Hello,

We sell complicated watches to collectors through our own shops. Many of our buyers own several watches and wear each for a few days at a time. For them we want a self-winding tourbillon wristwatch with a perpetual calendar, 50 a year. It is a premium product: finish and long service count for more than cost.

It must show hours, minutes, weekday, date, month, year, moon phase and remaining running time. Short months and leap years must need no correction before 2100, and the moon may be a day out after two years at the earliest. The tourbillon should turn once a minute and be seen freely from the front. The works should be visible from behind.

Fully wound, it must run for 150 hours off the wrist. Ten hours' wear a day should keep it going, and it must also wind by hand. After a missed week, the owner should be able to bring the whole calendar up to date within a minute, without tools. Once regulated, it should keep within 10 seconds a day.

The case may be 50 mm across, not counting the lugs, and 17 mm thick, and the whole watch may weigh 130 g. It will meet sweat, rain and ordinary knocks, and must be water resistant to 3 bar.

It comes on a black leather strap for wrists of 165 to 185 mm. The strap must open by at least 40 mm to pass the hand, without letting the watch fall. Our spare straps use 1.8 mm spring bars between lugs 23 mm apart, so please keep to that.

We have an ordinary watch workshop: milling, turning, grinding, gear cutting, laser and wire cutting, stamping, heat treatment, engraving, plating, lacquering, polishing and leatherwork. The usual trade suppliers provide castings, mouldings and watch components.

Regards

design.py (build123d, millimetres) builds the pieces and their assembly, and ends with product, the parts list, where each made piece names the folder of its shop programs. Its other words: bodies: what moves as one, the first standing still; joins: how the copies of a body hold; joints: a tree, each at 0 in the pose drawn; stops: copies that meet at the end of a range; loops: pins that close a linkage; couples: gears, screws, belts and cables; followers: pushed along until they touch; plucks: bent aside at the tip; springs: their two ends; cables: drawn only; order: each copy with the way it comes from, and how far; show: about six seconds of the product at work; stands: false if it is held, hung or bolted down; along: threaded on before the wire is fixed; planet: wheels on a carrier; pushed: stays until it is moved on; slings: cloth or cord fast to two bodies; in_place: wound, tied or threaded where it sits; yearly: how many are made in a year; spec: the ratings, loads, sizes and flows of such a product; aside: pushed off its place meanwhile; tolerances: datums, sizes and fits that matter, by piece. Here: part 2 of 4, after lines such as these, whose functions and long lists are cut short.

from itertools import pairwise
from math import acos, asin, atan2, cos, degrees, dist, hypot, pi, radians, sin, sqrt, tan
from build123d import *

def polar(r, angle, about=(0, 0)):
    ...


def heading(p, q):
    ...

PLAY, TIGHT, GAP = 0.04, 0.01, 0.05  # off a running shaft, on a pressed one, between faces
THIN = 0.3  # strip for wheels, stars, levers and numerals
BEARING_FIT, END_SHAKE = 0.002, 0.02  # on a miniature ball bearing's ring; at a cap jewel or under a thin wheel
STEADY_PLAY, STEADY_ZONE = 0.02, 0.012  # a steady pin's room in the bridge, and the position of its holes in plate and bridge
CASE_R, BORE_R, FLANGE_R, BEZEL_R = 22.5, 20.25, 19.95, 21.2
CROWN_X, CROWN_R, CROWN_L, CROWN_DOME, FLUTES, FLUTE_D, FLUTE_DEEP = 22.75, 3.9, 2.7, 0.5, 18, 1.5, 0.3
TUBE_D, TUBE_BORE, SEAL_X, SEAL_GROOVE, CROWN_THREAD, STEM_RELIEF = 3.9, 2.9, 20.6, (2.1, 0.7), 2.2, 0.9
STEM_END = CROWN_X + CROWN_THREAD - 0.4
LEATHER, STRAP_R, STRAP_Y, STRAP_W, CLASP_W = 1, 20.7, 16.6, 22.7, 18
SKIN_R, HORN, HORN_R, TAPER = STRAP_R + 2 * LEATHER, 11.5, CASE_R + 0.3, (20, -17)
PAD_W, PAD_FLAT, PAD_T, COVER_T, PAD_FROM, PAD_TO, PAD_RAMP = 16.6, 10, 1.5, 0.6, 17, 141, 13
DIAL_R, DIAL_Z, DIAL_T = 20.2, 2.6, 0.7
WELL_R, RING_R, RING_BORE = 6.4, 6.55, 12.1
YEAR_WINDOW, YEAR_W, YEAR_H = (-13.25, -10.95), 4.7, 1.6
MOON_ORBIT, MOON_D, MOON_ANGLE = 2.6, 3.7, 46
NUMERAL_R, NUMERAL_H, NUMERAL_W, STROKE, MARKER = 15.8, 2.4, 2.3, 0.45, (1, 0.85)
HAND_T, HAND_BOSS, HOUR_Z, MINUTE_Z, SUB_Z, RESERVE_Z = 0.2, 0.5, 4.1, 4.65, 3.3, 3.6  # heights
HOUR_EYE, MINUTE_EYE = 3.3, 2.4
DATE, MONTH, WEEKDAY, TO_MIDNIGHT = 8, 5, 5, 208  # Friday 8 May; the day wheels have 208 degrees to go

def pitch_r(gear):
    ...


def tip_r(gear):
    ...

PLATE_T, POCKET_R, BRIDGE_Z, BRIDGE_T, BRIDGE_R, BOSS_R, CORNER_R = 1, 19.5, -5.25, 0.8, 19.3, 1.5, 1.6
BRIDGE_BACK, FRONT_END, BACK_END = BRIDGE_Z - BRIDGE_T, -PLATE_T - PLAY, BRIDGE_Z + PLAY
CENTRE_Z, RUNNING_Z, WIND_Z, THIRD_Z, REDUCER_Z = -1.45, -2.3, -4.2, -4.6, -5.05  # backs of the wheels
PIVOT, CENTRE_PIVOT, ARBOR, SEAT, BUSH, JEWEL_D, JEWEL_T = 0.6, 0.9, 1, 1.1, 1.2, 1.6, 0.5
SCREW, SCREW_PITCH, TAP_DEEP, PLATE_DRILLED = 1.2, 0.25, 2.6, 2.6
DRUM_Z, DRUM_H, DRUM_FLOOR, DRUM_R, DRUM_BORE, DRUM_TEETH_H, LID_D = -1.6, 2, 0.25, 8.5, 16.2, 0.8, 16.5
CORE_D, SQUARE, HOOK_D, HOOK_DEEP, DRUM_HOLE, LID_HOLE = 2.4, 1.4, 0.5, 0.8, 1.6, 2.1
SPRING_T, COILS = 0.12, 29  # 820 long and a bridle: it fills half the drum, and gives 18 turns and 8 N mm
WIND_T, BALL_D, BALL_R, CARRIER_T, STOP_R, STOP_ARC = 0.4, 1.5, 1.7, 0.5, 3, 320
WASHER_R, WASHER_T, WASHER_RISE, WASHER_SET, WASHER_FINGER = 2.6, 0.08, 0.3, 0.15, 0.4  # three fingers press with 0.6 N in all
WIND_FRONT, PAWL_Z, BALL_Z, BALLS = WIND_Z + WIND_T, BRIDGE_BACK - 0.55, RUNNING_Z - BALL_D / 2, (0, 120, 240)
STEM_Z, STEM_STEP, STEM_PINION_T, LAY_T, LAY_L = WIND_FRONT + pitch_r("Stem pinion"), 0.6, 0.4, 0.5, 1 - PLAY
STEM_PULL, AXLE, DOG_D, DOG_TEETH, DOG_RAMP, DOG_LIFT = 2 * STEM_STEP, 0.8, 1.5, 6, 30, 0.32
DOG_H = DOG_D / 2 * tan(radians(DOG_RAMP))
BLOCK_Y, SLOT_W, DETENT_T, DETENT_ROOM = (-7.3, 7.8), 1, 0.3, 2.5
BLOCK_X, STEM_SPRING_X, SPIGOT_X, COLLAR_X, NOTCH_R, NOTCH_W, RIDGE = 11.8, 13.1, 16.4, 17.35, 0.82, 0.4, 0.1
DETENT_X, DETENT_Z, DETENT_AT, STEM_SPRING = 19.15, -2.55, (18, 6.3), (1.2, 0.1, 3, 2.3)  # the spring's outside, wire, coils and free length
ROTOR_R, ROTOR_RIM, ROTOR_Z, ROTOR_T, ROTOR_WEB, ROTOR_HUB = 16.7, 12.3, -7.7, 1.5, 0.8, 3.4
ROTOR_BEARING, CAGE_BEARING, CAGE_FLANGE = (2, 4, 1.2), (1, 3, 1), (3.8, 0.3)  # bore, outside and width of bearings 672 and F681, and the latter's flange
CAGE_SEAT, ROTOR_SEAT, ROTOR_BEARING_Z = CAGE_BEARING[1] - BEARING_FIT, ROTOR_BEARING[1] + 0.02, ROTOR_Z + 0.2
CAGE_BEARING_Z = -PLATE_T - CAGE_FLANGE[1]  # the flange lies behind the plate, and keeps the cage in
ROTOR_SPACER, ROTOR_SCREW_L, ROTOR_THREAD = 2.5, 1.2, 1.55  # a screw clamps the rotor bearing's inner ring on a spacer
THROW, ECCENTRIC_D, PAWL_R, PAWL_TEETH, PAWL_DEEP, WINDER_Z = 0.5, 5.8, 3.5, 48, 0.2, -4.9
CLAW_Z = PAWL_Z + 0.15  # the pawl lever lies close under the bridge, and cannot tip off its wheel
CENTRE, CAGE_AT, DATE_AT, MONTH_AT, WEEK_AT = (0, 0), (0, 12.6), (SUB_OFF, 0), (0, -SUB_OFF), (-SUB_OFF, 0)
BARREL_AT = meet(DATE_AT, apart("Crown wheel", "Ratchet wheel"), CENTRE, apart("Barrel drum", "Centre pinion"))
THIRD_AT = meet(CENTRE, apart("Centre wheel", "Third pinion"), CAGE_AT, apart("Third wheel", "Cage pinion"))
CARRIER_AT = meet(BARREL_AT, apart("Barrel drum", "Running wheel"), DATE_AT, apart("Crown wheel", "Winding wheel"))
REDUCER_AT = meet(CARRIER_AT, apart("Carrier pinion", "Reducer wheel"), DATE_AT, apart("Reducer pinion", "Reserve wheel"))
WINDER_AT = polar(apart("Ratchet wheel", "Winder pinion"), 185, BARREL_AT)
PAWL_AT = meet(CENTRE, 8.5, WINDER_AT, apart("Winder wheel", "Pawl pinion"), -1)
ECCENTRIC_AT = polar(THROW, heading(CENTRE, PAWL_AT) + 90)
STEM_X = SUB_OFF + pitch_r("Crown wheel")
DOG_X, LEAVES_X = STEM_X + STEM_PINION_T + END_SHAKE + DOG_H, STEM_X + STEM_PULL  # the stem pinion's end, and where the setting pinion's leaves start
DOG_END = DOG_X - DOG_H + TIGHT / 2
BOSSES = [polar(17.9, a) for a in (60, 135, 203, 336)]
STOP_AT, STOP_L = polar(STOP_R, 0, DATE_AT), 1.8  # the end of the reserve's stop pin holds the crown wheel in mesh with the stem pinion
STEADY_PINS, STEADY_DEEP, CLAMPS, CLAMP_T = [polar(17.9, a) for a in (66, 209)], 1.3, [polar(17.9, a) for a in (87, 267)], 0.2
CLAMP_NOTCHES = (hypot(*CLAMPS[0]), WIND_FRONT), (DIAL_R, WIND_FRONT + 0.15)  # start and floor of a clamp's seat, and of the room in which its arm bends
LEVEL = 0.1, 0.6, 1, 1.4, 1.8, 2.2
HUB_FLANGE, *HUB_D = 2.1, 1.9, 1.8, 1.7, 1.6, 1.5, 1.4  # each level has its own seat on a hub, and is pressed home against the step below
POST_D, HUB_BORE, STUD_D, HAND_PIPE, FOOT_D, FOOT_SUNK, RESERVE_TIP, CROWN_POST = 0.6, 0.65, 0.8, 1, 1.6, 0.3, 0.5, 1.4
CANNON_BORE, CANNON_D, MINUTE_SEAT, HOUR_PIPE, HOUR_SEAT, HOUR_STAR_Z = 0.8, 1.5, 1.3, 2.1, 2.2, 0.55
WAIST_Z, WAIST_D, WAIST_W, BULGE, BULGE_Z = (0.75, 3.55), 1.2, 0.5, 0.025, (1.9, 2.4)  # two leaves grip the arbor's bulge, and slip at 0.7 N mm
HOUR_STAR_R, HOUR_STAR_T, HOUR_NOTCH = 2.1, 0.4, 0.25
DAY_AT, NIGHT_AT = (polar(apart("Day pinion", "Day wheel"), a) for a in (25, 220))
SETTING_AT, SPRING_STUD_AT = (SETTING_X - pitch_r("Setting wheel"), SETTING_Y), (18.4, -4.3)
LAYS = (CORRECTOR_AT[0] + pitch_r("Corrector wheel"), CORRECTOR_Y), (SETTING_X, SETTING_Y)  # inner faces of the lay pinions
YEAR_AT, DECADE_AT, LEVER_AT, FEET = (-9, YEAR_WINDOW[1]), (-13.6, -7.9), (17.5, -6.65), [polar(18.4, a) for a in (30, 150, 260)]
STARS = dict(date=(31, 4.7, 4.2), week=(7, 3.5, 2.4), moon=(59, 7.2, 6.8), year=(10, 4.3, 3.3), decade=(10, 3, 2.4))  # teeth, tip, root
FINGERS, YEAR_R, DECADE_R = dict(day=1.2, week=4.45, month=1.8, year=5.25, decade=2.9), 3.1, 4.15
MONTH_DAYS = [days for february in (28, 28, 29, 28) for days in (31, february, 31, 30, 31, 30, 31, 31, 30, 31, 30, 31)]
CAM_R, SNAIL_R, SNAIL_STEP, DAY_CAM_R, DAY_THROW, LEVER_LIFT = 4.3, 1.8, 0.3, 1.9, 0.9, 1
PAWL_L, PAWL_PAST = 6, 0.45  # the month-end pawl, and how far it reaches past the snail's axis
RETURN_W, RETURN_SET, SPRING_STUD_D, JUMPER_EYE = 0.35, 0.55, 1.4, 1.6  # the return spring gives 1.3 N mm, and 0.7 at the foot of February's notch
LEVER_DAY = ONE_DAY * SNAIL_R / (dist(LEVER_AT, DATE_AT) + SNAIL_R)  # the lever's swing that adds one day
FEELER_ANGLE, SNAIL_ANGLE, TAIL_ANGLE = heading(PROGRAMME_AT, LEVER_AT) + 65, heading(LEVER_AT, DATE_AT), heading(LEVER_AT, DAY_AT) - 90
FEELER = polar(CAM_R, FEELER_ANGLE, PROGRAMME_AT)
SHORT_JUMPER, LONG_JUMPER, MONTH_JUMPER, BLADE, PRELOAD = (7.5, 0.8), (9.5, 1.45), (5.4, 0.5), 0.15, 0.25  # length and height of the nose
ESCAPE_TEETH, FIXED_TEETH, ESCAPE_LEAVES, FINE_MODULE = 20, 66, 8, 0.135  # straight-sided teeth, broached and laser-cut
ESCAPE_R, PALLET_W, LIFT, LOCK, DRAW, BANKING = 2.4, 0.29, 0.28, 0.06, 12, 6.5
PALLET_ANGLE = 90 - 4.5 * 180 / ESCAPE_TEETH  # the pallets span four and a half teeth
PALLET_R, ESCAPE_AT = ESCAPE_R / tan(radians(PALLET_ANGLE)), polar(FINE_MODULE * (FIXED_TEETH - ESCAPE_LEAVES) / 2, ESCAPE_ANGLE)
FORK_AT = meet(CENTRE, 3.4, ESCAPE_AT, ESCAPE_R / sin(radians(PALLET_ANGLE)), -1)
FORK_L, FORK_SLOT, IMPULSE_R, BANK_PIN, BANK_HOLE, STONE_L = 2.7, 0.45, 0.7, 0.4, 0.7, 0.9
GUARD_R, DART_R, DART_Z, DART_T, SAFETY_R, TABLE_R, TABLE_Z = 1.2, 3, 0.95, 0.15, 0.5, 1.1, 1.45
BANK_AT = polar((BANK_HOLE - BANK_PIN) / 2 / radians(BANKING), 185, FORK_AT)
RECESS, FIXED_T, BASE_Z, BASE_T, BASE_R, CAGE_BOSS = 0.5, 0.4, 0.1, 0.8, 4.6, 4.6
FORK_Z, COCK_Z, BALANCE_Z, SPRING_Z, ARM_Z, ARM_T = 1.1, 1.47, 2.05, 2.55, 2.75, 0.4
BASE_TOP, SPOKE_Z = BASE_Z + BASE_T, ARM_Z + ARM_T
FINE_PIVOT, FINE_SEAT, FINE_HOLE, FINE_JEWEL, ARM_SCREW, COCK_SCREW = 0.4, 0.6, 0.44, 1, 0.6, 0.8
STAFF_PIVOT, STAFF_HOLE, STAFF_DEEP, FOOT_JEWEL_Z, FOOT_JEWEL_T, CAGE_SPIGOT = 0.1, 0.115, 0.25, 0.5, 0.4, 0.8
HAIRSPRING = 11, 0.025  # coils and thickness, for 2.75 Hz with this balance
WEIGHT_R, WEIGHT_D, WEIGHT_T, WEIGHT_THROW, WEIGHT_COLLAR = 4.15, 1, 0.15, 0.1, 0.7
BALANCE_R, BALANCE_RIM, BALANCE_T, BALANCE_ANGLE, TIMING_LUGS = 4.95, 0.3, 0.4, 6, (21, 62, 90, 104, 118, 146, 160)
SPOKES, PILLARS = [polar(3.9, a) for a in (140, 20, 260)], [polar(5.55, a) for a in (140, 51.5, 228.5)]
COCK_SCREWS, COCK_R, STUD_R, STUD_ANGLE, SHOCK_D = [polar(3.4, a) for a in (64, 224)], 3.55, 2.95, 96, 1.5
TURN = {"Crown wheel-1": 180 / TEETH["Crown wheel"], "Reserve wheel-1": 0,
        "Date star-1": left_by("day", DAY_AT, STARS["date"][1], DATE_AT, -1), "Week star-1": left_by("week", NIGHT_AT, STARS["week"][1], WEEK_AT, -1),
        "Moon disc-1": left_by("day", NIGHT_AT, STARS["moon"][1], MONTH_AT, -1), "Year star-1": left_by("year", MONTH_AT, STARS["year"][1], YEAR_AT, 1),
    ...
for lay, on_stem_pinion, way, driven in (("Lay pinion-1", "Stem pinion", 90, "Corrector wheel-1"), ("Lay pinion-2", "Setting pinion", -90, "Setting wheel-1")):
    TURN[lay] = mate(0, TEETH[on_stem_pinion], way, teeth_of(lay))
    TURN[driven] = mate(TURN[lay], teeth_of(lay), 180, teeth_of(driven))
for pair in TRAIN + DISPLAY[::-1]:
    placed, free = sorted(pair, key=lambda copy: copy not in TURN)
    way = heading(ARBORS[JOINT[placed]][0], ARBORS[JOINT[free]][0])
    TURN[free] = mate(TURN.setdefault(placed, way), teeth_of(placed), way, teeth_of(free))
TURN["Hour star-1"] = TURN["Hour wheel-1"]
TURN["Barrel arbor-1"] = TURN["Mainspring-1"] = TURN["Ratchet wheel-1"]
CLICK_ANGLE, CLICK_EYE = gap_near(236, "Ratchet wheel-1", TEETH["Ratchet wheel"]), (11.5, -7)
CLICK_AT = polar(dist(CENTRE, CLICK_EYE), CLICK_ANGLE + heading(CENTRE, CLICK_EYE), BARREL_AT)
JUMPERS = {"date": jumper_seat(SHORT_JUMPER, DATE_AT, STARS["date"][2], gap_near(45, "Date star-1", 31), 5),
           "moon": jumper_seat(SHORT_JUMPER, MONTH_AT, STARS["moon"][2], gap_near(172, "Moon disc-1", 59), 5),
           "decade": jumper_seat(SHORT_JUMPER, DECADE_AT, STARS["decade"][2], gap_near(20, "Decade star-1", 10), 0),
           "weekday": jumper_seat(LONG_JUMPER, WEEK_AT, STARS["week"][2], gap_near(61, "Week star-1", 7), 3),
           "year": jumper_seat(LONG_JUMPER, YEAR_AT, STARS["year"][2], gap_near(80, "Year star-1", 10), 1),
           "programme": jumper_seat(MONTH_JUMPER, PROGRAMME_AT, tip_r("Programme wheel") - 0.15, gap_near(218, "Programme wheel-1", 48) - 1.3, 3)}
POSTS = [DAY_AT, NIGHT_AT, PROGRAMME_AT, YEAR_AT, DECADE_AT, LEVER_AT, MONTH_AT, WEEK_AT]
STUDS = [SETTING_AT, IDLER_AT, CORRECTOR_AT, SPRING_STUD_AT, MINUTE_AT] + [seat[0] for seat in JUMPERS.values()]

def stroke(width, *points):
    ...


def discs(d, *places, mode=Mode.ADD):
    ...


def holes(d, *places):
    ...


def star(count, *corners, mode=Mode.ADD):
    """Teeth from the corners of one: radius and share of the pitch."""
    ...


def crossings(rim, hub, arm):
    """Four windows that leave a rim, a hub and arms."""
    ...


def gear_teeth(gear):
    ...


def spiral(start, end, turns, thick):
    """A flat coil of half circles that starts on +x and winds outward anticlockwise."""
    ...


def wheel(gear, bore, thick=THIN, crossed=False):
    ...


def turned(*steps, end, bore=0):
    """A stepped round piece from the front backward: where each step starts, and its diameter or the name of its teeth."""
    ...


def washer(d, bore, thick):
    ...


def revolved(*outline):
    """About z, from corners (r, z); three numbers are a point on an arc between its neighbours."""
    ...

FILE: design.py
def numeral(figure):
    x, y = (NUMERAL_W - STROKE) / 2, (NUMERAL_H - STROKE) / 2
    straight = {1: [[(0, -y), (0, y)]], 2: [[(-x, -y), (x, -y)]], 4: [[(0.55, -y), (0.55, y), (-x, -0.5), (x, -0.5)]],
                5: [[(0.7, y), (-0.65, y), (-0.75, 0.2)]], 7: [[(-0.8, y), (0.8, y), (-0.35, -y)]]}
    curved = {2: [(-x, 0.45), (-x, y), (x, y), (x, 0), (-x, -0.4), (-x, -y)], 5: [(-0.75, 0.2), (x, 0.2), (x, -y), (-x, -y), (-x, -0.45)]}
    loops = {0: [(0, NUMERAL_W, NUMERAL_H)], 8: [(-0.45, NUMERAL_W, 1.5), (0.52, 2, 1.36)]}
    with BuildPart() as part:
        with BuildSketch():
            for points in straight.get(figure, []):
                stroke(STROKE, *points)
            if figure in curved:
                with BuildLine():
                    FilletPolyline(*curved[figure], radius=0.44)
                    offset(amount=STROKE / 2)
                make_face()
            for inset, mode in ((0, Mode.ADD), (2 * STROKE, Mode.SUBTRACT)):
                for up, wide, high in loops.get(figure, []):
                    with Locations((0, up)):
                        RectangleRounded(wide - inset, high - inset, 0.46 * (min(wide, high) - inset), mode=mode)
        extrude(amount=THIN)
    return part.part


def make_numeral_nought():
    return numeral(0)


def make_numeral_one():
    return numeral(1)


def make_numeral_two():
    return numeral(2)


def make_numeral_four():
    return numeral(4)


def make_numeral_five():
    return numeral(5)


def make_numeral_seven():
    return numeral(7)


def make_numeral_eight():
    return numeral(8)

def hand(reach, neck, belly, boss, bore, high=HAND_T):
    with BuildPart() as part:
        with BuildSketch():
            with BuildLine():
                for side in (-1, 1):
                    ThreePointArc((0.4 * boss, side * neck / 2), (0.46 * reach, side * belly / 2), (reach, side * 0.06))
                Line((0.4 * boss, -neck / 2), (0.4 * boss, neck / 2))
                Line((reach, -0.06), (reach, 0.06))
            make_face()
        extrude(amount=HAND_T)
        Cylinder(boss / 2, high, align=(Align.CENTER, Align.CENTER, Align.MIN))
        Hole(bore / 2)
    return part.part


def make_hour_hand():
    return hand(13.4, 0.4, 1.15, HOUR_EYE, HOUR_PIPE, HAND_BOSS)


def make_minute_hand():
    return hand(18.2, 0.35, 0.95, MINUTE_EYE, MINUTE_SEAT, HAND_BOSS)


def make_small_hand():
    return hand(5.4, 0.35, 0.32, 1.7, HAND_PIPE)


def make_reserve_hand():
    return hand(4.3, 0.35, 0.32, 1.3, RESERVE_TIP)


# Plate and bridge

STEM_SLOT = STEM_X - DOG_LIFT - GAP, STEM_X + STEM_PINION_T + STEM_STEP + GAP  # its outer end stops the stem pinion at the corrector
SLOTS = [(*STEM_SLOT, 0, 5.6), (STEM_SPRING_X, STEM_X + GAP, 0, 2.4), *[(x - PLAY / 2, x - PLAY / 2 + SLOT_W, y, 5.6) for x, y in LAYS]]  # ends in x, middle and length in y
PLATE_HOLES = {JEWEL_D: [CENTRE, THIRD_AT], CAGE_SEAT: [CAGE_AT], ARBOR: [BARREL_AT], CROWN_POST: [DATE_AT],
               PIVOT: [CARRIER_AT, REDUCER_AT, *POSTS], STUD_D: STUDS + FEET}
PLATE_TAPS = [(*p, BRIDGE_Z) for p in BOSSES] + [(*p, WIND_FRONT) for p in (CLICK_AT, *CLAMPS)] + [(*DETENT_AT, DETENT_Z)]
CROSS_HOLES = [(TUBE_BORE, 0, STEM_SLOT[1] - 0.3), (AXLE, 0, BLOCK_X - 0.2), *[(AXLE, y, x - 1.5) for x, y in LAYS]]  # from the rim: diameter, y and end


def plate_pocket(level):
    """The room behind the plate at a level; seats for click, clamps and keyless work stand lower than the bridge's bosses."""
    with BuildSketch() as pocket:
        Circle(POCKET_R)
        if level > DETENT_Z:
            with Locations((BLOCK_X, BLOCK_Y[0])):
                Rectangle(DIAL_R, BLOCK_Y[1] - BLOCK_Y[0], align=Align.MIN, mode=Mode.SUBTRACT)
            discs(2 * tip_r("Barrel drum") + 0.3, BARREL_AT)
            stroke(2 * CORNER_R + 0.8, REDUCER_AT, (REDUCER_AT[0], BLOCK_Y[1]))
        for p in BOSSES + STEADY_PINS + [CLICK_AT, *CLAMPS] * (level > WIND_FRONT):
            with Locations(Location((*p, 0), heading(CENTRE, p))):
                with Locations((2, 0)):
                    SlotCenterToCenter(4, 2 * BOSS_R, mode=Mode.SUBTRACT)
        offset(amount=-CORNER_R)
        offset(amount=CORNER_R)
    return pocket.sketch


def make_main_plate():
    with BuildPart() as plate:
        Cylinder(DIAL_R, -BRIDGE_Z, align=(Align.CENTER, Align.CENTER, Align.MAX))
        for start, floor in pairwise((BRIDGE_Z, WIND_FRONT, DETENT_Z, -PLATE_T)):
            extrude(Pos(0, 0, start) * plate_pocket(floor), floor - start, dir=(0, 0, 1), mode=Mode.SUBTRACT)
        with BuildSketch():
            discs(2 * WELL_R, CAGE_AT)
            holes(CAGE_BOSS, CAGE_AT)
        extrude(amount=-RECESS, mode=Mode.SUBTRACT)
        with BuildSketch():
            for d, places in PLATE_HOLES.items():
                discs(d, *places)
        extrude(amount=-PLATE_DRILLED, mode=Mode.SUBTRACT)
        with BuildSketch():
            for start, end, y, length in SLOTS:
                with Locations(((start + end) / 2, y)):
                    SlotOverall(length, SLOT_W, 90) if end - start < SLOT_W + GAP else RectangleRounded(end - start, length, SLOT_W / 2)
        extrude(amount=DETENT_Z, mode=Mode.SUBTRACT)
        for start, floor in CLAMP_NOTCHES:
            with BuildSketch(Plane.XY.offset(floor)):
                for p in CLAMPS:
                    stroke(2 * BOSS_R, *[polar(r, heading(CENTRE, p)) for r in (start, CASE_R)])
            extrude(amount=BRIDGE_Z, mode=Mode.SUBTRACT)
        with Locations((*DETENT_AT, DETENT_Z)):
            Cylinder(DETENT_ROOM / 2, -BRIDGE_Z, align=(Align.CENTER, Align.CENTER, Align.MAX), mode=Mode.SUBTRACT)
        with Locations(*PLATE_TAPS):
            Hole(SCREW / 2, TAP_DEEP)
        with Locations(*[(*p, BRIDGE_Z) for p in STEADY_PINS]):
            Hole(STUD_D / 2, STEADY_DEEP)
        for d, y, end in CROSS_HOLES:
            with Locations(Location((DIAL_R, y, STEM_Z), (0, 90, 0))):
                Hole(d / 2, DIAL_R - end)
    return plate.part


def make_bridge():
    with BuildPart() as bridge:
        with BuildSketch():
            Circle(BRIDGE_R)
            holes(8, (-11.5, 1))  # windows on the train
            holes(6.5, (6, 10.5))
            holes(4.2, *CLAMPS, DETENT_AT)  # room for a screwdriver
            holes(SCREW + 0.1, *BOSSES)
            holes(STUD_D + STEADY_PLAY, *STEADY_PINS)
            holes(JEWEL_D, THIRD_AT, CAGE_AT)
            holes(PIVOT, CARRIER_AT, REDUCER_AT, DATE_AT, STOP_AT)
            holes(STUD_D, WINDER_AT)
            holes(ARBOR, BARREL_AT)
            holes(BUSH, PAWL_AT)
            holes(ROTOR_BEARING[0])
        extrude(amount=BRIDGE_T)
    return bridge.part


def screw(d, length, head, high):
    with BuildPart() as part:
        add(turned((high, head), (0, d), end=-length))
        with Locations((0, 0, high)):
            Box(head, head / 7, high, mode=Mode.SUBTRACT)
    return part.part


def pin(d, length):
    return turned((length, d), end=0)


def bearing_ring(size, outer):
    middle = (size[0] + size[1]) / 2
    return washer(size[1], middle + PLAY, size[2]) if outer else washer(middle, size[0], size[2])


def flanged_ring(size, flange):
    with BuildPart() as ring:
        add(bearing_ring(size, True))
        add(washer(flange[0], size[1], flange[1]))
    return ring.part

# Barrel and going train

def make_barrel_drum():
    with BuildPart() as drum:
        add(turned((0, "Barrel drum"), (-DRUM_TEETH_H, 2 * DRUM_R), end=-DRUM_H, bore=DRUM_HOLE))
        with Locations(Location((0, 0, -DRUM_H), (180, 0, 0))):
            CounterBoreHole(DRUM_BORE / 2, LID_D / 2, DRUM_FLOOR, DRUM_H - DRUM_FLOOR)
    return drum.part


def make_barrel_lid():
    return washer(LID_D + TIGHT, LID_HOLE, DRUM_FLOOR)


def make_barrel_arbor():
    with BuildPart() as arbor:
        add(turned((-0.1, ARBOR - PLAY), (FRONT_END, DRUM_HOLE - PLAY), (DRUM_Z - DRUM_FLOOR - PLAY, CORE_D), (DRUM_Z - DRUM_H + DRUM_FLOOR + PLAY, LID_HOLE - PLAY),
                   (WIND_FRONT, SQUARE - PLAY), (BACK_END, ARBOR - PLAY), end=BRIDGE_BACK + 0.1))
        with Locations((0, 0, WIND_Z + WIND_T / 2)):
            Box(SQUARE + TIGHT, SQUARE + TIGHT, WIND_T)
        with Locations(Location((CORE_D / 2, 0, DRUM_Z - DRUM_H / 2), (0, 90, 0))):
            Hole(HOOK_D / 2, HOOK_DEEP)
    return arbor.part


def make_mainspring():
    """Its inner end hooks into the arbor; its last coil is the bridle, which grips the drum and slips at full wind."""
    with BuildPart() as spring:
        with BuildSketch():
            add(spiral(CORE_D / 2 + 0.06, DRUM_BORE / 2 - 0.04, COILS, SPRING_T))
            Circle(DRUM_BORE / 2 + 0.02, mode=Mode.INTERSECT)
            mirror(about=Plane.XZ, mode=Mode.REPLACE)
        extrude(amount=DRUM_H / 2 - DRUM_FLOOR - GAP, both=True)
        with Locations((CORE_D / 2 - 0.2, 0)):
            Box(0.6, SPRING_T, HOOK_D - 0.04)
    return spring.part


def make_centre_pinion():
    return turned((MINUTE_Z + HAND_BOSS + GAP, CANNON_BORE - PLAY), (BULGE_Z[1], CANNON_BORE + BULGE), (BULGE_Z[0] - GAP, CENTRE_PIVOT - PLAY),
                  (FRONT_END, SEAT + TIGHT), (CENTRE_Z, "Centre pinion"), (DRUM_Z - DRUM_TEETH_H - 0.1, ARBOR), (BACK_END + 0.4, PIVOT - PLAY), end=BRIDGE_Z - 0.3)


def make_centre_wheel():
    return wheel("Centre wheel", SEAT, crossed=True)


def make_third_pinion():
    return turned((JEWEL_T - PLATE_T, PIVOT - PLAY), (FRONT_END, ARBOR), (FRONT_END - GAP, "Third pinion"), (CENTRE_Z - 0.4, BUSH),
                  (THIRD_Z + THIN, SEAT + TIGHT), (BACK_END, PIVOT - PLAY), end=BRIDGE_Z - JEWEL_T)


def make_third_wheel():
    return wheel("Third wheel", SEAT, crossed=True)


def make_cage_pinion():
    return turned((FOOT_JEWEL_Z - END_SHAKE, CAGE_SPIGOT + TIGHT), (BASE_Z, CAGE_BEARING[0] + BEARING_FIT), (CAGE_BEARING_Z, BUSH), (THIRD_Z + 0.6, "Cage pinion"),
                  (THIRD_Z - 0.3, ARBOR), (BACK_END, PIVOT - PLAY), end=BRIDGE_Z - JEWEL_T)


# Tourbillon

def make_fixed_wheel():
    r = FINE_MODULE * FIXED_TEETH / 2
    flank = (r - 0.14, 0.42), (r - 0.08, 0.32), (r, 0.27), (r + 0.14, 0.25)
    with BuildPart() as ring:
        with BuildSketch():
            discs(2 * WELL_R + 3 * TIGHT)
            star(FIXED_TEETH, *[(at, -half) for at, half in flank], *flank[::-1], mode=Mode.SUBTRACT)
        extrude(amount=FIXED_T)
    return ring.part


def make_escape_pinion():
    r = FINE_MODULE * ESCAPE_LEAVES / 2
    with BuildPart() as pinion:
        with BuildSketch():
            star(ESCAPE_LEAVES, (r - 0.18, -0.18), (r, -0.18), (r + 0.08, -0.08), (r + 0.08, 0.08), (r, 0.18), (r - 0.18, 0.18))
            holes(FINE_PIVOT)
        extrude(amount=FIXED_T)
    return pinion.part


def make_escape_wheel():
    root = ESCAPE_R - 0.5
    with BuildPart() as part:
        with BuildSketch():
            star(ESCAPE_TEETH, (root, -0.52), (ESCAPE_R, -0.05), (ESCAPE_R, 0), (root, -0.27))
            crossings(root - 0.25, 0.55, 0.2)
            holes(FINE_SEAT)
        extrude(amount=THIN)
    return part.part


def pallet(side):
    """A stone's seat on the fork, with its locking corner at the origin and y along its locking face; and its let-off corner there."""
    to_wheel = heading(FORK_AT, ESCAPE_AT)
    lock, let_off = (polar(PALLET_R + end * side * PALLET_W / 2, to_wheel + side * (PALLET_ANGLE - degrees((LOCK - end * LIFT) / 2 / PALLET_R))) for end in (1, -1))
    seat = Location((*lock, 0), heading(CENTRE, lock) + side * 90 + DRAW - 90)
    return seat, tuple((seat.inverse() * Pos(let_off)).position)[:2]


def pallet_stone(side):
    x, y = pallet(side)[1]
    with BuildPart() as stone:
        with BuildSketch():
            Polygon(*[(0, 0), (x, y), (x, STONE_L), (0, STONE_L)][::1 if x > 0 else -1], align=None)
        extrude(amount=THIN)
    return stone.part


def make_pallet_fork():
    """Two slots take the stones; the hole in the tail banks on a pin; the horns guard it while the dart is in the crescent."""
    to_balance, tail = heading(FORK_AT, CENTRE), polar(dist(FORK_AT, BANK_AT), heading(FORK_AT, BANK_AT))
    side = (-0.25, FORK_SLOT / 2), (-0.03, FORK_SLOT / 2), (0.25, 0.46), (0.18, 0.58), (-0.9, 0.45), (-FORK_L, 0.25)
    with BuildPart() as fork:
        with BuildSketch():
            with Locations(Location(polar(FORK_L, to_balance), to_balance)):
                Polygon(*side, *[(x, -y) for x, y in side[::-1]], align=None)
            seats = [(seat * Pos(x / 2, STONE_L), abs(x)) for seat, (x, _) in map(pallet, (1, -1))]
            stroke(0.35, tail, CENTRE, tuple(seats[1][0].position)[:2])
            with Locations(seats[1][0] * Pos(0, -0.15)):
                Rectangle(seats[1][1] + 0.4, STONE_L)
            for seat, width in seats:
                with Locations(seat):
                    Rectangle(width + 2 * TIGHT, STONE_L, align=(Align.CENTER, Align.MAX), mode=Mode.SUBTRACT)
            discs(1.1, CENTRE, tail)
            holes(FINE_SEAT)
            holes(FINE_PIVOT, polar(GUARD_R, to_balance))
            holes(BANK_HOLE, tail)
        extrude(amount=THIN)
    return fork.part


def make_guard_pin():
    return pin(FINE_PIVOT + TIGHT, DART_T + THIN)


def make_dart():
    """After a knock it meets the safety roller before the pallet unlocks."""
    tip = DART_R - GUARD_R
    with BuildPart() as dart:
        with BuildSketch():
            Polygon((0, -0.15), (tip - 0.15, -0.1), (tip, 0), (tip - 0.15, 0.1), (0, 0.15), align=None)
            discs(0.8)
            holes(FINE_PIVOT)
        extrude(amount=DART_T)
    return dart.part


def make_roller():
    with BuildPart() as roller:
        with BuildSketch():
            Circle(TABLE_R)
            holes(FINE_PIVOT, CENTRE, (IMPULSE_R, 0))
        extrude(amount=THIN)
    return roller.part


def make_safety_roller():
    with BuildPart() as roller:
        with BuildSketch():
            Circle(SAFETY_R)
            holes(FINE_PIVOT)
            holes(0.56, (SAFETY_R + 0.12, 0))  # the crescent lets the dart pass
        extrude(amount=DART_T)
    return roller.part


def make_weight_pin():
    return turned((BALANCE_T + GAP + WEIGHT_T, FINE_PIVOT + TIGHT), (BALANCE_T + GAP, WEIGHT_COLLAR), (BALANCE_T, FINE_PIVOT + TIGHT), end=0)


def make_timing_weight():
    """Turned on their pins, the two eccentric weights set the rate by 50 seconds a day either way."""
    with BuildPart() as weight:
        with BuildSketch():
            discs(WEIGHT_D, (0, WEIGHT_THROW))
            holes(FINE_PIVOT)
            holes(0.3, (0, WEIGHT_THROW + WEIGHT_D / 2))  # notch for the key
        extrude(amount=WEIGHT_T)
    return weight.part


def make_balance():
    inside = BALANCE_R - BALANCE_RIM
    with BuildPart() as balance:
        with BuildSketch():
            Circle(BALANCE_R)
            Circle(inside, mode=Mode.SUBTRACT)
            with Locations(*[Location(polar(BALANCE_R, a + half), a + half) for a in TIMING_LUGS for half in (0, 180)]):
                Rectangle(0.44, 0.3)
            Polygon((inside + 0.1, -0.55), (inside + 0.1, 0.55), (0, 0.2), (-inside - 0.1, 0.55), (-inside - 0.1, -0.55), (0, -0.2), align=None)
            discs(1.4)
            holes(FINE_SEAT)
            holes(FINE_PIVOT, (WEIGHT_R, 0), (-WEIGHT_R, 0))
        extrude(amount=BALANCE_T)
    return balance.part


def make_balance_staff():
    """Both pivots end on cap jewels."""
    foot = FOOT_JEWEL_Z + FOOT_JEWEL_T
    return turned((SPOKE_Z + STAFF_DEEP - END_SHAKE, STAFF_PIVOT), (SPOKE_Z - GAP, FINE_PIVOT + TIGHT), (ARM_Z, FINE_SEAT + TIGHT), (BALANCE_Z, 0.75),
                  (TABLE_Z + THIN, FINE_PIVOT + TIGHT), (DART_Z, STAFF_PIVOT), end=foot - STAFF_DEEP + END_SHAKE)


def make_escapement_arbor():
    return turned((COCK_Z + THIN, FINE_PIVOT + TIGHT), (COCK_Z - 0.02, FINE_SEAT + TIGHT), (BASE_TOP + 0.02, FINE_PIVOT + TIGHT), end=GAP - RECESS)


def make_hairspring():
    """With its collet on the staff and its stud in the cage bridge."""
    with BuildPart() as spring:
        with BuildSketch():
            add(spiral(0.55, STUD_R - 0.15, *HAIRSPRING))
            discs(1.2)
            holes(FINE_SEAT)
        extrude(amount=0.15)
        with Locations((STUD_R, 0)):
            Cylinder(FINE_PIVOT / 2, SPOKE_Z + THIN - SPRING_Z, align=(Align.CENTER, Align.CENTER, Align.MIN))
    return spring.part


def make_cage_base():
    with BuildPart() as base:
        with BuildSketch():
            Circle(BASE_R)
            for p in PILLARS:
                stroke(0.9, CENTRE, p)
            discs(1.9, ESCAPE_AT)
            holes(CAGE_SPIGOT)
            holes(FINE_JEWEL, ESCAPE_AT, FORK_AT)
            holes(FINE_PIVOT, BANK_AT, *PILLARS)
            holes(COCK_SCREW, *COCK_SCREWS)
        extrude(amount=BASE_T)
        with Locations((0, 0, BASE_T)):
            Hole(SHOCK_D / 2, BASE_TOP - FOOT_JEWEL_Z)
    return base.part


def make_escapement_bridge():
    with BuildPart() as bridge:
        with BuildSketch():
            Circle(COCK_R + 0.3)
            Circle(COCK_R - 0.3, mode=Mode.SUBTRACT)
            discs(1.7, *COCK_SCREWS)
            discs(1.5, ESCAPE_AT, FORK_AT)
            holes(COCK_SCREW + GAP, *COCK_SCREWS)
            holes(FINE_JEWEL, ESCAPE_AT, FORK_AT)
        extrude(amount=THIN)
    return bridge.part


def make_spacer():
    return washer(1.4, COCK_SCREW + GAP, COCK_Z - BASE_TOP)


def make_pillar():
    return turned((SPOKE_Z, FINE_PIVOT + TIGHT), (ARM_Z, FINE_SEAT), (BASE_TOP, FINE_PIVOT + TIGHT), end=BASE_Z + 0.1)


def cage_arm(length):
    with BuildPart() as arm:
        with BuildSketch():
            stroke(0.72, CENTRE, (length, 0))
            discs(1.2)
            holes(ARM_SCREW)
            holes(FINE_PIVOT, (length, 0))
        extrude(amount=ARM_T)
    return arm.part


def make_short_arm():
    return cage_arm(dist(SPOKES[0], PILLARS[0]))


def make_long_arm():
    return cage_arm(dist(SPOKES[1], PILLARS[1]))


def make_cage_bridge():
    carrier = (1.5, 0.35), (2.1, 0.22), (2.9, 0.45), (3.5, 0.36), (3.9, 0.05)
    shield = (1.5, 0.4), (2, 0.7), (2.7, 0.75), (3.2, 0.5), (2.95, 0.12)
    with BuildPart() as bridge:
        with BuildSketch():
            Circle(1.7)
            for p in SPOKES:
                stroke(0.55, CENTRE, p)
            discs(1.25, *SPOKES)
            for side, angle in ((carrier, STUD_ANGLE), (shield, 185)):
                Polygon(*[(x, -y) for x, y in side], *side[::-1], align=None, rotation=angle)
            holes(SHOCK_D)
            holes(ARM_SCREW + GAP, *SPOKES)
            holes(FINE_PIVOT, polar(STUD_R, STUD_ANGLE))
        extrude(amount=THIN)
    return bridge.part


def make_shock_setting():
    return turned((0.55, 2.6), (THIN, SHOCK_D + TIGHT), end=0, bore=1.2)


def make_shock_jewel():
    return revolved((0, 0.58), (0.35, 0.54, 0), (0.6, 0.45), (0.6, 0), (STAFF_HOLE / 2, 0), (STAFF_HOLE / 2, STAFF_DEEP), (0, STAFF_DEEP))


def make_foot_jewel():
    """Hole jewel and cap jewel in a sprung setting, as one piece."""
    r, floor = (SHOCK_D + TIGHT) / 2, FOOT_JEWEL_T - STAFF_DEEP
    return revolved((0, 0), (r, 0), (r, FOOT_JEWEL_T), (STAFF_HOLE / 2, FOOT_JEWEL_T), (STAFF_HOLE / 2, floor), (0, floor))


# Winding and setting: pushed in, the crown winds; one notch out it jumps the hour hand, and with it the whole calendar; two notches out it sets the hands

NOTCHES = [DETENT_X - k * STEM_STEP for k in range(3)]
NOTCH_END = DETENT_X + NOTCH_W / 2 + 2 * GAP  # a push on the crown is taken by the tube, not by the detent


def make_stem():
    """The detent holds it in a notch with 3 N and stops it at the last; with the detent's screw slackened it draws out."""
    floor = [(r, x + along) for x in NOTCHES for r, along in ((NOTCH_R + RIDGE, NOTCH_W / 2 + RIDGE), (NOTCH_R, NOTCH_W / 2), (NOTCH_R, -NOTCH_W / 2))][2:]
    with BuildPart() as stem:
        add(turned((STEM_END, SCREW), (CROWN_X + STEM_RELIEF, SCREW - 1.2 * SCREW_PITCH), (CROWN_X, TUBE_BORE - PLAY), (SEAL_X + SEAL_GROOVE[1], SEAL_GROOVE[0]),
                   (SEAL_X, TUBE_BORE - PLAY), (COLLAR_X, AXLE + GAP + TIGHT), end=SPIGOT_X))
        add(revolved((TUBE_BORE, NOTCH_END), (NOTCH_R, NOTCH_END), *floor, (TUBE_BORE, floor[-1][1])), mode=Mode.SUBTRACT)
    return stem.part


def face_teeth(x, over=0):
    """What is cut from a face to leave ratchet teeth that drive clockwise."""
    with BuildPart() as gaps:
        with BuildSketch(Plane.XZ):
            Polygon((0, 0), (-DOG_D / 2, 0), (0, -DOG_H), align=None)
        extrude(amount=-DOG_D)
    return [Location((0, 0, x), (over, 0, 0)) * Rot(0, 0, k * 360 / DOG_TEETH) * gaps.part for k in range(DOG_TEETH)]


def stem_pinion_blank():
    return turned((DOG_X, DOG_D), (STEM_X + STEM_PINION_T, "Stem pinion"), end=STEM_X, bore=AXLE + GAP)


def make_stem_pinion():
    """Free on its axle and sprung against the setting pinion: the crown ratchets backward, and the rotor does not drag it."""
    with BuildPart() as pinion:
        add(stem_pinion_blank())
        add(face_teeth(DOG_X), mode=Mode.SUBTRACT)
    return pinion.part


def setting_pinion_blank():
    return turned((COLLAR_X, DOG_D), (LEAVES_X + LAY_T, "Setting pinion"), (LEAVES_X, DOG_D), end=DOG_END, bore=AXLE + GAP)


def make_setting_pinion():
    with BuildPart() as pinion:
        add(setting_pinion_blank())
        add(face_teeth(DOG_END, 180), mode=Mode.SUBTRACT)
    return pinion.part


def make_stem_spring():
    return washer(STEM_SPRING[0], STEM_SPRING[0] - 2 * STEM_SPRING[1], STEM_X - STEM_SPRING_X)


def make_lay_pinion():
    return turned((LAY_L, 1.6), (LAY_T, "Lay pinion"), end=0, bore=AXLE + GAP)


def make_detent():
    """Its flank and its heel lie along the plate's rim, so that it cannot turn on its screw."""
    x, y, heel = DETENT_X - DETENT_AT[0], -DETENT_AT[1], 2.5
    inner, outer = x - NOTCH_W / 2, x + NOTCH_W / 2
    with BuildPart() as detent:
        with BuildSketch():
            Polygon((-1.25, heel), (-0.05, y + 2), (inner, y + 1.3), (inner, y - 0.6), (outer, y - 0.6), (outer, heel), align=None)
            discs(2 * POCKET_R - PLAY, (-DETENT_AT[0], y), mode=Mode.INTERSECT)
            discs(2.2)
            holes(SCREW + 0.1)
        extrude(amount=DETENT_T)
    return detent.part


def make_crown_post():
    return turned((0, CROWN_POST + TIGHT), (-PLATE_T, 1.8), (WIND_FRONT + PLAY, CROWN_POST - PLAY), end=WIND_Z - PLAY, bore=PIVOT)


def make_crown_wheel():
    return wheel("Crown wheel", CROWN_POST, WIND_T)


def make_ratchet_wheel():
    with BuildPart() as ratchet:
        with BuildSketch():
            gear_teeth("Ratchet wheel")
            Rectangle(SQUARE, SQUARE, mode=Mode.SUBTRACT)
        extrude(amount=WIND_T)
    return ratchet.part


def make_click():
    """Drawn about the barrel's axis; its nose lies in a gap of the ratchet wheel."""
    r = pitch_r("Ratchet wheel")
    with BuildPart() as click:
        with BuildSketch():
            Polygon((r - 0.15, 0.12), (r - 0.15, -0.1), (r + 0.4, -0.6), (r + 0.75, -0.3), (r + 0.45, 0.35), align=None)
            stroke(BLADE, (r + 0.55, -0.25), CLICK_EYE)
            discs(2.4, CLICK_EYE)
            holes(SCREW + 0.1, CLICK_EYE)
        extrude(amount=WIND_T)
    return click.part


def stud(top, head_top, head=1.4):
    return turned((head_top, head), (top + PLAY, HAND_PIPE - PLAY), (0, STUD_D + TIGHT), end=0.1 - PLATE_T)


def make_setting_stud():
    return stud(END_SHAKE + WIND_T, LEVEL[2], 2.2)


def make_corrector_stud():
    return stud(END_SHAKE + LEVEL[2] + THIN, LEVEL[4] - 0.1, 2.2)


def make_spring_stud():
    return turned((LEVEL[5] - GAP, SPRING_STUD_D), (0, STUD_D + TIGHT), end=0.1 - PLATE_T)


def make_minute_stud():
    return stud(LEVEL[2] - 0.1, LEVEL[3] - 0.1)


def make_setting_wheel():
    return wheel("Setting wheel", HAND_PIPE, WIND_T)


def make_setting_idler():
    return wheel("Setting idler", HAND_PIPE, WIND_T)


def make_corrector_wheel():
    return wheel("Corrector wheel", HAND_PIPE, LEVEL[2] + THIN)

def make_rotor_post():
    end = ROTOR_BEARING_Z + GAP
    with BuildPart() as post:
        add(turned((BRIDGE_Z + 0.4, 2.2), (BRIDGE_Z, ROTOR_BEARING[0] + TIGHT), (BRIDGE_BACK, ROTOR_BEARING[0] + BEARING_FIT), end=end, bore=PIVOT))
        with Locations((0, 0, end)):
            Hole(SCREW / 2, ROTOR_THREAD + 1.5 * SCREW_PITCH)
    return post.part


def make_rotor_spacer():
    return washer(ROTOR_SPACER, ROTOR_BEARING[0] + GAP, BRIDGE_BACK - ROTOR_BEARING_Z - ROTOR_BEARING[2])


def make_rotor():
    with BuildPart() as rotor:
        with BuildSketch():
            Circle(ROTOR_R)
            split(bisect_by=Plane.XZ)
            Circle(ROTOR_HUB)
        extrude(amount=ROTOR_T)
        with Locations((0, 0, ROTOR_T)):
            CounterBoreHole(ROTOR_SEAT / 2, ROTOR_RIM, ROTOR_T - ROTOR_WEB)
    return rotor.part


def make_eccentric():
    """Its flange keeps the pawl lever in the pawl wheel's plane."""
    with BuildPart() as eccentric:
        add(turned((BRIDGE_BACK - 0.1, ECCENTRIC_D - PLAY), (CLAW_Z - GAP, ECCENTRIC_D + 0.6), end=ROTOR_Z + ROTOR_WEB))
        with Locations((-ECCENTRIC_AT[0], -ECCENTRIC_AT[1], BRIDGE_BACK)):
            Hole(ROTOR_SEAT / 2)
    return eccentric.part


def make_pawl_lever():
    """Its claws straddle the pawl wheel and guide it there; one pushes and the other pulls, so that the rotor winds both ways."""
    reach, tip, back = dist(ECCENTRIC_AT, PAWL_AT), PAWL_R - PAWL_DEEP - 0.1, PAWL_R + 0.2
    root, push, pull = polar(ECCENTRIC_D / 2 + 0.15, 70), ((reach - 0.7, back - 0.08), (reach, tip)), ((reach, back), (reach, tip), (reach + 0.8, back + BLADE))
    with BuildPart() as lever:
        with BuildSketch():
            discs(ECCENTRIC_D + 0.8)
            for side, claw in ((-1, push), (1, pull)):
                Polygon(*[(x, side * y) for x, y in (root, *claw, (reach, back + BLADE), (root[0], root[1] + BLADE))[::side]], align=None)
            holes(ECCENTRIC_D)
        extrude(amount=THIN)
    return lever.part


def make_pawl_wheel():
    with BuildPart() as part:
        with BuildSketch():
            star(PAWL_TEETH, (PAWL_R - PAWL_DEEP, -0.3), (PAWL_R - PAWL_DEEP, 0), (PAWL_R, 0), (PAWL_R, 0.1))
            holes(SEAT)
        extrude(amount=0.5)
    return part.part


def make_pawl_pinion():
    return turned((WINDER_Z + THIN + 0.2, "Pawl pinion"), (BACK_END, BUSH - PLAY), (BRIDGE_BACK - GAP, SEAT + TIGHT), end=PAWL_Z)


def make_winder_pinion():
    return turned((WIND_FRONT - 0.1, "Winder pinion"), (WINDER_Z + THIN, CANNON_D + TIGHT), end=BACK_END, bore=HAND_PIPE)


def make_winder_wheel():
    return wheel("Winder wheel", CANNON_D)


def make_winder_stud():
    return turned((DRUM_Z - DRUM_H - 0.08, 1.4), (WIND_FRONT - 0.1 + PLAY, HAND_PIPE - PLAY), (BRIDGE_Z, STUD_D + TIGHT), end=BRIDGE_BACK)


# Power reserve: three balls roll between the running and the winding wheel, and slip when the hand is at a stop

def make_carrier_pinion():
    return turned((-0.2, PIVOT - PLAY), (FRONT_END, STUD_D + TIGHT), (RUNNING_Z + THIN + GAP, ARBOR - PLAY), (RUNNING_Z - GAP, SEAT + TIGHT),
                  (WIND_FRONT + 0.2, BUSH - PLAY), (WIND_Z, "Carrier pinion"), (BACK_END + GAP, ARBOR), (BACK_END, PIVOT - PLAY), end=BRIDGE_BACK + 0.1)


def make_running_wheel():
    return wheel("Running wheel", ARBOR)


def make_winding_wheel():
    return wheel("Winding wheel", BUSH, WIND_T)


def make_carrier():
    with BuildPart() as carrier:
        with BuildSketch():
            Circle(BALL_R + 1.2)
            holes(BALL_D + GAP, *[polar(BALL_R, a) for a in BALLS])
            holes(SEAT)
        extrude(amount=CARRIER_T)
    return carrier.part


def make_spring_washer():
    eye, top = 0.7, WASHER_RISE + WASHER_T
    with BuildPart() as spring:
        add(revolved((STUD_D / 2, WASHER_RISE), (eye, WASHER_RISE), (WASHER_R, -WASHER_SET), (WASHER_R, WASHER_T - WASHER_SET), (eye, top), (STUD_D / 2, top)))
        with BuildSketch():
            Circle(eye - GAP)
            for a in BALLS:
                stroke(WASHER_FINGER, CENTRE, polar(WASHER_R, a))
        extrude(amount=1, both=True, mode=Mode.INTERSECT)
    return spring.part


def make_reducer_pinion():
    return turned((-0.2, PIVOT - PLAY), (FRONT_END, STUD_D), (WIND_Z, "Reducer pinion"), (REDUCER_Z + THIN, SEAT + TIGHT), (BACK_END, PIVOT - PLAY), end=BRIDGE_BACK + 0.1)


def make_reducer_wheel():
    return wheel("Reducer wheel", SEAT)


def make_reserve_arbor():
    return turned((RESERVE_Z + HAND_T, RESERVE_TIP + TIGHT), (RESERVE_Z, PIVOT - PLAY), (THIRD_Z + THIN, STUD_D - 0.1 + TIGHT), (BACK_END, PIVOT - PLAY), end=BRIDGE_BACK + 0.1)


def make_reserve_wheel():
    """A pin in its curved slot stops the hand at full and at empty."""
    with BuildPart() as part:
        with BuildSketch():
            gear_teeth("Reserve wheel")
            SlotArc(Edge.make_circle(STOP_R, start_angle=0, end_angle=STOP_ARC), POST_D + 0.1, rotation=heading(DATE_AT, STOP_AT) - TURN["Reserve wheel-1"] - 10, mode=Mode.SUBTRACT)
            holes(STUD_D - 0.1)
        extrude(amount=THIN)
    return part.part


# Motion work

def make_cannon_pinion():
    """Two flats leave only two spring leaves of its waist: the slip clutch for setting the hands."""
    with BuildPart() as pinion:
        add(turned((MINUTE_Z + HAND_BOSS, MINUTE_SEAT + TIGHT), (MINUTE_Z, CANNON_D - PLAY), (WAIST_Z[1], WAIST_D), (WAIST_Z[0], CANNON_D - PLAY),
                   (LEVEL[0] + THIN + END_SHAKE, "Cannon pinion"), end=GAP, bore=CANNON_BORE))
        Hole(CENTRE_PIVOT / 2, BULGE_Z[0])
        with Locations(*[(side * (WAIST_W + CANNON_D) / 2, 0, sum(WAIST_Z) / 2) for side in (-1, 1)]):
            Box(CANNON_D, CANNON_D, WAIST_Z[1] - WAIST_Z[0], mode=Mode.SUBTRACT)
    return pinion.part


def make_minute_wheel():
    return wheel("Minute wheel", CANNON_D)


def make_minute_pinion():
    return turned((LEVEL[2] - 0.1, "Minute pinion"), (LEVEL[0] + THIN, CANNON_D + TIGHT), end=GAP, bore=HAND_PIPE)


def make_hour_wheel():
    """It rides on the hour star on three pads, and drives it by three sprung noses, which jump an hour at 2 N mm."""
    ring_r, blade_r, nose = 4, 3, 0.6
    seated = HOUR_STAR_R - HOUR_NOTCH + nose / sqrt(2)
    with BuildPart() as part:
        with BuildSketch():
            gear_teeth("Hour wheel")
            holes(2 * ring_r)
            with PolarLocations(ring_r / 2, 3):
                Rectangle(ring_r, 1.2)
            holes(2 * HOUR_STAR_R + PLAY)
            for a in (0, 120, 240):
                SlotArc(Edge.make_circle(blade_r, start_angle=0, end_angle=90), 0.18, rotation=a)
                stroke(nose, polar(blade_r, a + 90), polar(seated - 0.09, a + 90))
        extrude(amount=THIN)
    return part.part


def make_hour_pipe():
    return turned((HOUR_Z + HAND_BOSS, HOUR_PIPE + TIGHT), (HOUR_Z, HOUR_SEAT + TIGHT), (HOUR_STAR_Z, 2 * HOUR_STAR_R + 0.8), end=HOUR_STAR_Z - 0.1, bore=CANNON_D)


def make_hour_star():
    with BuildPart() as part:
        with BuildSketch():
            Circle(HOUR_STAR_R)
            with PolarLocations(HOUR_STAR_R, 12):
                Rectangle(HOUR_NOTCH * sqrt(2), HOUR_NOTCH * sqrt(2), rotation=45, mode=Mode.SUBTRACT)
            holes(HOUR_SEAT)
        extrude(amount=HOUR_STAR_T)
    return part.part


def make_day_pinion():
    return wheel("Day pinion", HOUR_SEAT, HOUR_STAR_T)


# Calendar: at midnight fingers step date, weekday and moon. Just before, the day cam lifts the lever off the programme cam;
# after a short month its pawl has dropped behind the snail's step and carries the date on to 31.

HUB_STEPS = [(top, d + TIGHT) for top, d in zip((*LEVEL[1:], DIAL_Z - GAP), HUB_D)][::-1]


def make_hub():
    return turned(*HUB_STEPS, (LEVEL[0], HUB_FLANGE), end=END_SHAKE, bore=HUB_BORE)


def make_hand_pipe():
    return turned((SUB_Z + HAND_T, HAND_PIPE + TIGHT), *HUB_STEPS, end=GAP, bore=HUB_BORE)


def make_day_wheel():
    return wheel("Day wheel", HUB_D[2])


def finger(name, level, eye):
    with BuildPart() as part:
        with BuildSketch():
            Polygon((0, -0.3 * eye), (FINGERS[name], -0.06), (FINGERS[name], 0.06), (0, 0.3 * eye), align=None)
            discs(eye)
            holes(HUB_D[level])
        extrude(amount=THIN)
    return part.part


def make_day_finger():
    return finger("day", 5, 1.8)


def make_week_finger():
    return finger("week", 3, 2.2)


def make_month_finger():
    return finger("month", 3, 2.2)


def make_year_finger():
    return finger("year", 1, 2.4)


def make_decade_finger():
    return finger("decade", 0, 2.5)


def star_wheel(name, bore, moons=()):
    teeth, tip, root = STARS[name]
    land, floor = 0.04 * teeth / (2 * pi * tip), 0.08 * teeth / (2 * pi * root)
    with BuildPart() as part:
        with BuildSketch():
            star(teeth, (root, floor - 0.5), (tip, -land), (tip, land), (root, 0.5 - floor))
            holes(bore)
            for p in moons:
                holes(MOON_D, p)
        extrude(amount=THIN)
    return part.part


def make_date_star():
    return star_wheel("date", HUB_D[5])


def make_week_star():
    return star_wheel("week", HUB_D[3])


def make_year_star():
    return star_wheel("year", HUB_D[1])


def make_decade_star():
    return star_wheel("decade", HUB_D[0])


def make_moon_disc():
    return star_wheel("moon", HUB_D[5] + GAP, [polar(MOON_ORBIT + 0.2, MOON_ANGLE - TURN["Moon disc-1"] + half) for half in (0, 180)])


def make_moon():
    return pin(MOON_D - PLAY, THIN)


def make_year_disc():
    return washer(2 * YEAR_R, HUB_D[4], THIN)


def make_decade_disc():
    return washer(2 * DECADE_R, HUB_D[3], THIN)


def make_century_tablet():
    """It is changed by hand with the century."""
    with BuildPart() as tablet:
        Box(YEAR_W / 2 + 0.3, YEAR_H + 1, THIN, align=(Align.MAX, Align.CENTER, Align.MAX))
    return tablet.part


def make_day_cam():
    with BuildPart() as cam:
        with BuildSketch():
            discs(2 * DAY_CAM_R, (DAY_THROW, 0))
            holes(HUB_D[4])
        extrude(amount=THIN)
    return cam.part


def make_snail():
    rim = [polar(SNAIL_R + SNAIL_STEP * (k / 4 - 0.5), 90 * k) for k in range(5)]
    with BuildPart() as snail:
        with BuildSketch():
            with BuildLine():
                ThreePointArc(*rim[:3])
                ThreePointArc(*rim[2:])
                Line(rim[4], rim[0])
            make_face()
            holes(HUB_D[4])
        extrude(amount=THIN)
    return snail.part


def make_programme_wheel():
    return wheel("Programme wheel", HUB_D[3], crossed=True)


def make_programme_cam():
    """A notch for each short month of four years, as deep as the days that it lacks."""
    one_day = radians(LEVER_DAY) * dist(LEVER_AT, FEELER)
    with BuildPart() as cam:
        with BuildSketch():
            Circle(CAM_R)
            for month, days in enumerate(MONTH_DAYS, 1):
                if days < 31:
                    angle = (MONTH - month) * 360 / len(MONTH_DAYS)
                    with Locations(Location(polar(CAM_R, angle), angle)):
                        Rectangle(2 * (31 - days) * one_day, 0.45, mode=Mode.SUBTRACT)
            holes(HUB_D[4])
        extrude(amount=THIN)
    return cam.part


def make_month_pinion():
    return wheel("Month pinion", HUB_D[3], 0.7)


def make_calendar_lever():
    fork, brow, elbow, spur = (12.8, -4.1), polar(1.5, FEELER_ANGLE, FEELER), (14.6, 1.6), (17.9, 4.4)
    pawl = polar(PAWL_PAST, SNAIL_ANGLE - 90, polar(SNAIL_R - SNAIL_STEP / 2 + BLADE / 2 - 0.1, SNAIL_ANGLE, DATE_AT))
    tail = polar(DAY_CAM_R + DAY_THROW - radians(LEVER_LIFT) * dist(LEVER_AT, DAY_AT) + 0.4, TAIL_ANGLE, DAY_AT)
    with BuildPart() as lever:
        with BuildSketch(Plane.XY.shift_origin((-LEVER_AT[0], -LEVER_AT[1], 0))):
            stroke(0.8, LEVER_AT, fork, brow, polar(PAWL_L, SNAIL_ANGLE + 90, pawl))
            stroke(0.8, fork, elbow, (12.2, 4), polar(1.6, TAIL_ANGLE - 90, tail), polar(1.2, TAIL_ANGLE + 90, tail))  # bowed clear of the snail
            stroke(0.8, elbow, spur)
            stroke(RETURN_W, spur, (SPRING_STUD_AT[0] - (SPRING_STUD_D + RETURN_W) / 2 + RETURN_SET, SPRING_STUD_AT[1] - 0.4))  # the return spring
            for at, angle, length, width in ((pawl, SNAIL_ANGLE + 90, PAWL_L, BLADE), (FEELER, FEELER_ANGLE, 1.5, 0.25)):
                with Locations(Location(polar(length / 2, angle, at), angle)):
                    Rectangle(length, width)
            discs(2.4, LEVER_AT)
            holes(HUB_D[4], LEVER_AT)
        extrude(amount=THIN)
    return lever.part


def jumper(length, nose, climb=1, fall=1):
    """A tooth climbs the nose's far flank, and is driven on by the near one."""
    with BuildPart() as part:
        with BuildSketch():
            end = -length - climb * nose
            Polygon((-nose - BLADE / 2, -length), (-BLADE / 2, end), (BLADE / 2, end), (BLADE / 2, 0), (-BLADE / 2, 0), (-BLADE / 2, fall * nose - length), align=None)
            discs(JUMPER_EYE)
            holes(HAND_PIPE)
        extrude(amount=THIN)
    return part.part


def make_short_jumper():
    return jumper(*SHORT_JUMPER)


def make_long_jumper():
    return jumper(*LONG_JUMPER)


def make_month_jumper():
    """Its point lies early in the gap, so that one day's step of the finger carries a tooth over it."""
    return jumper(*MONTH_JUMPER, 0.8, 2.2)


def jumper_stud(name):
    seat = JUMPERS[name][1]
    return turned((seat + THIN, HAND_PIPE + TIGHT), (seat, JUMPER_EYE), (0, STUD_D + TIGHT), end=0.1 - PLATE_T)


def make_date_stud():
    return jumper_stud("date")


def make_week_stud():
    return jumper_stud("weekday")


def make_year_stud():
    return jumper_stud("year")


def make_decade_stud():
    return jumper_stud("decade")



POSE = Location((0, 0, STRAP_Y + SKIN_R + PAD_T + COVER_T), (90, 0, 0))
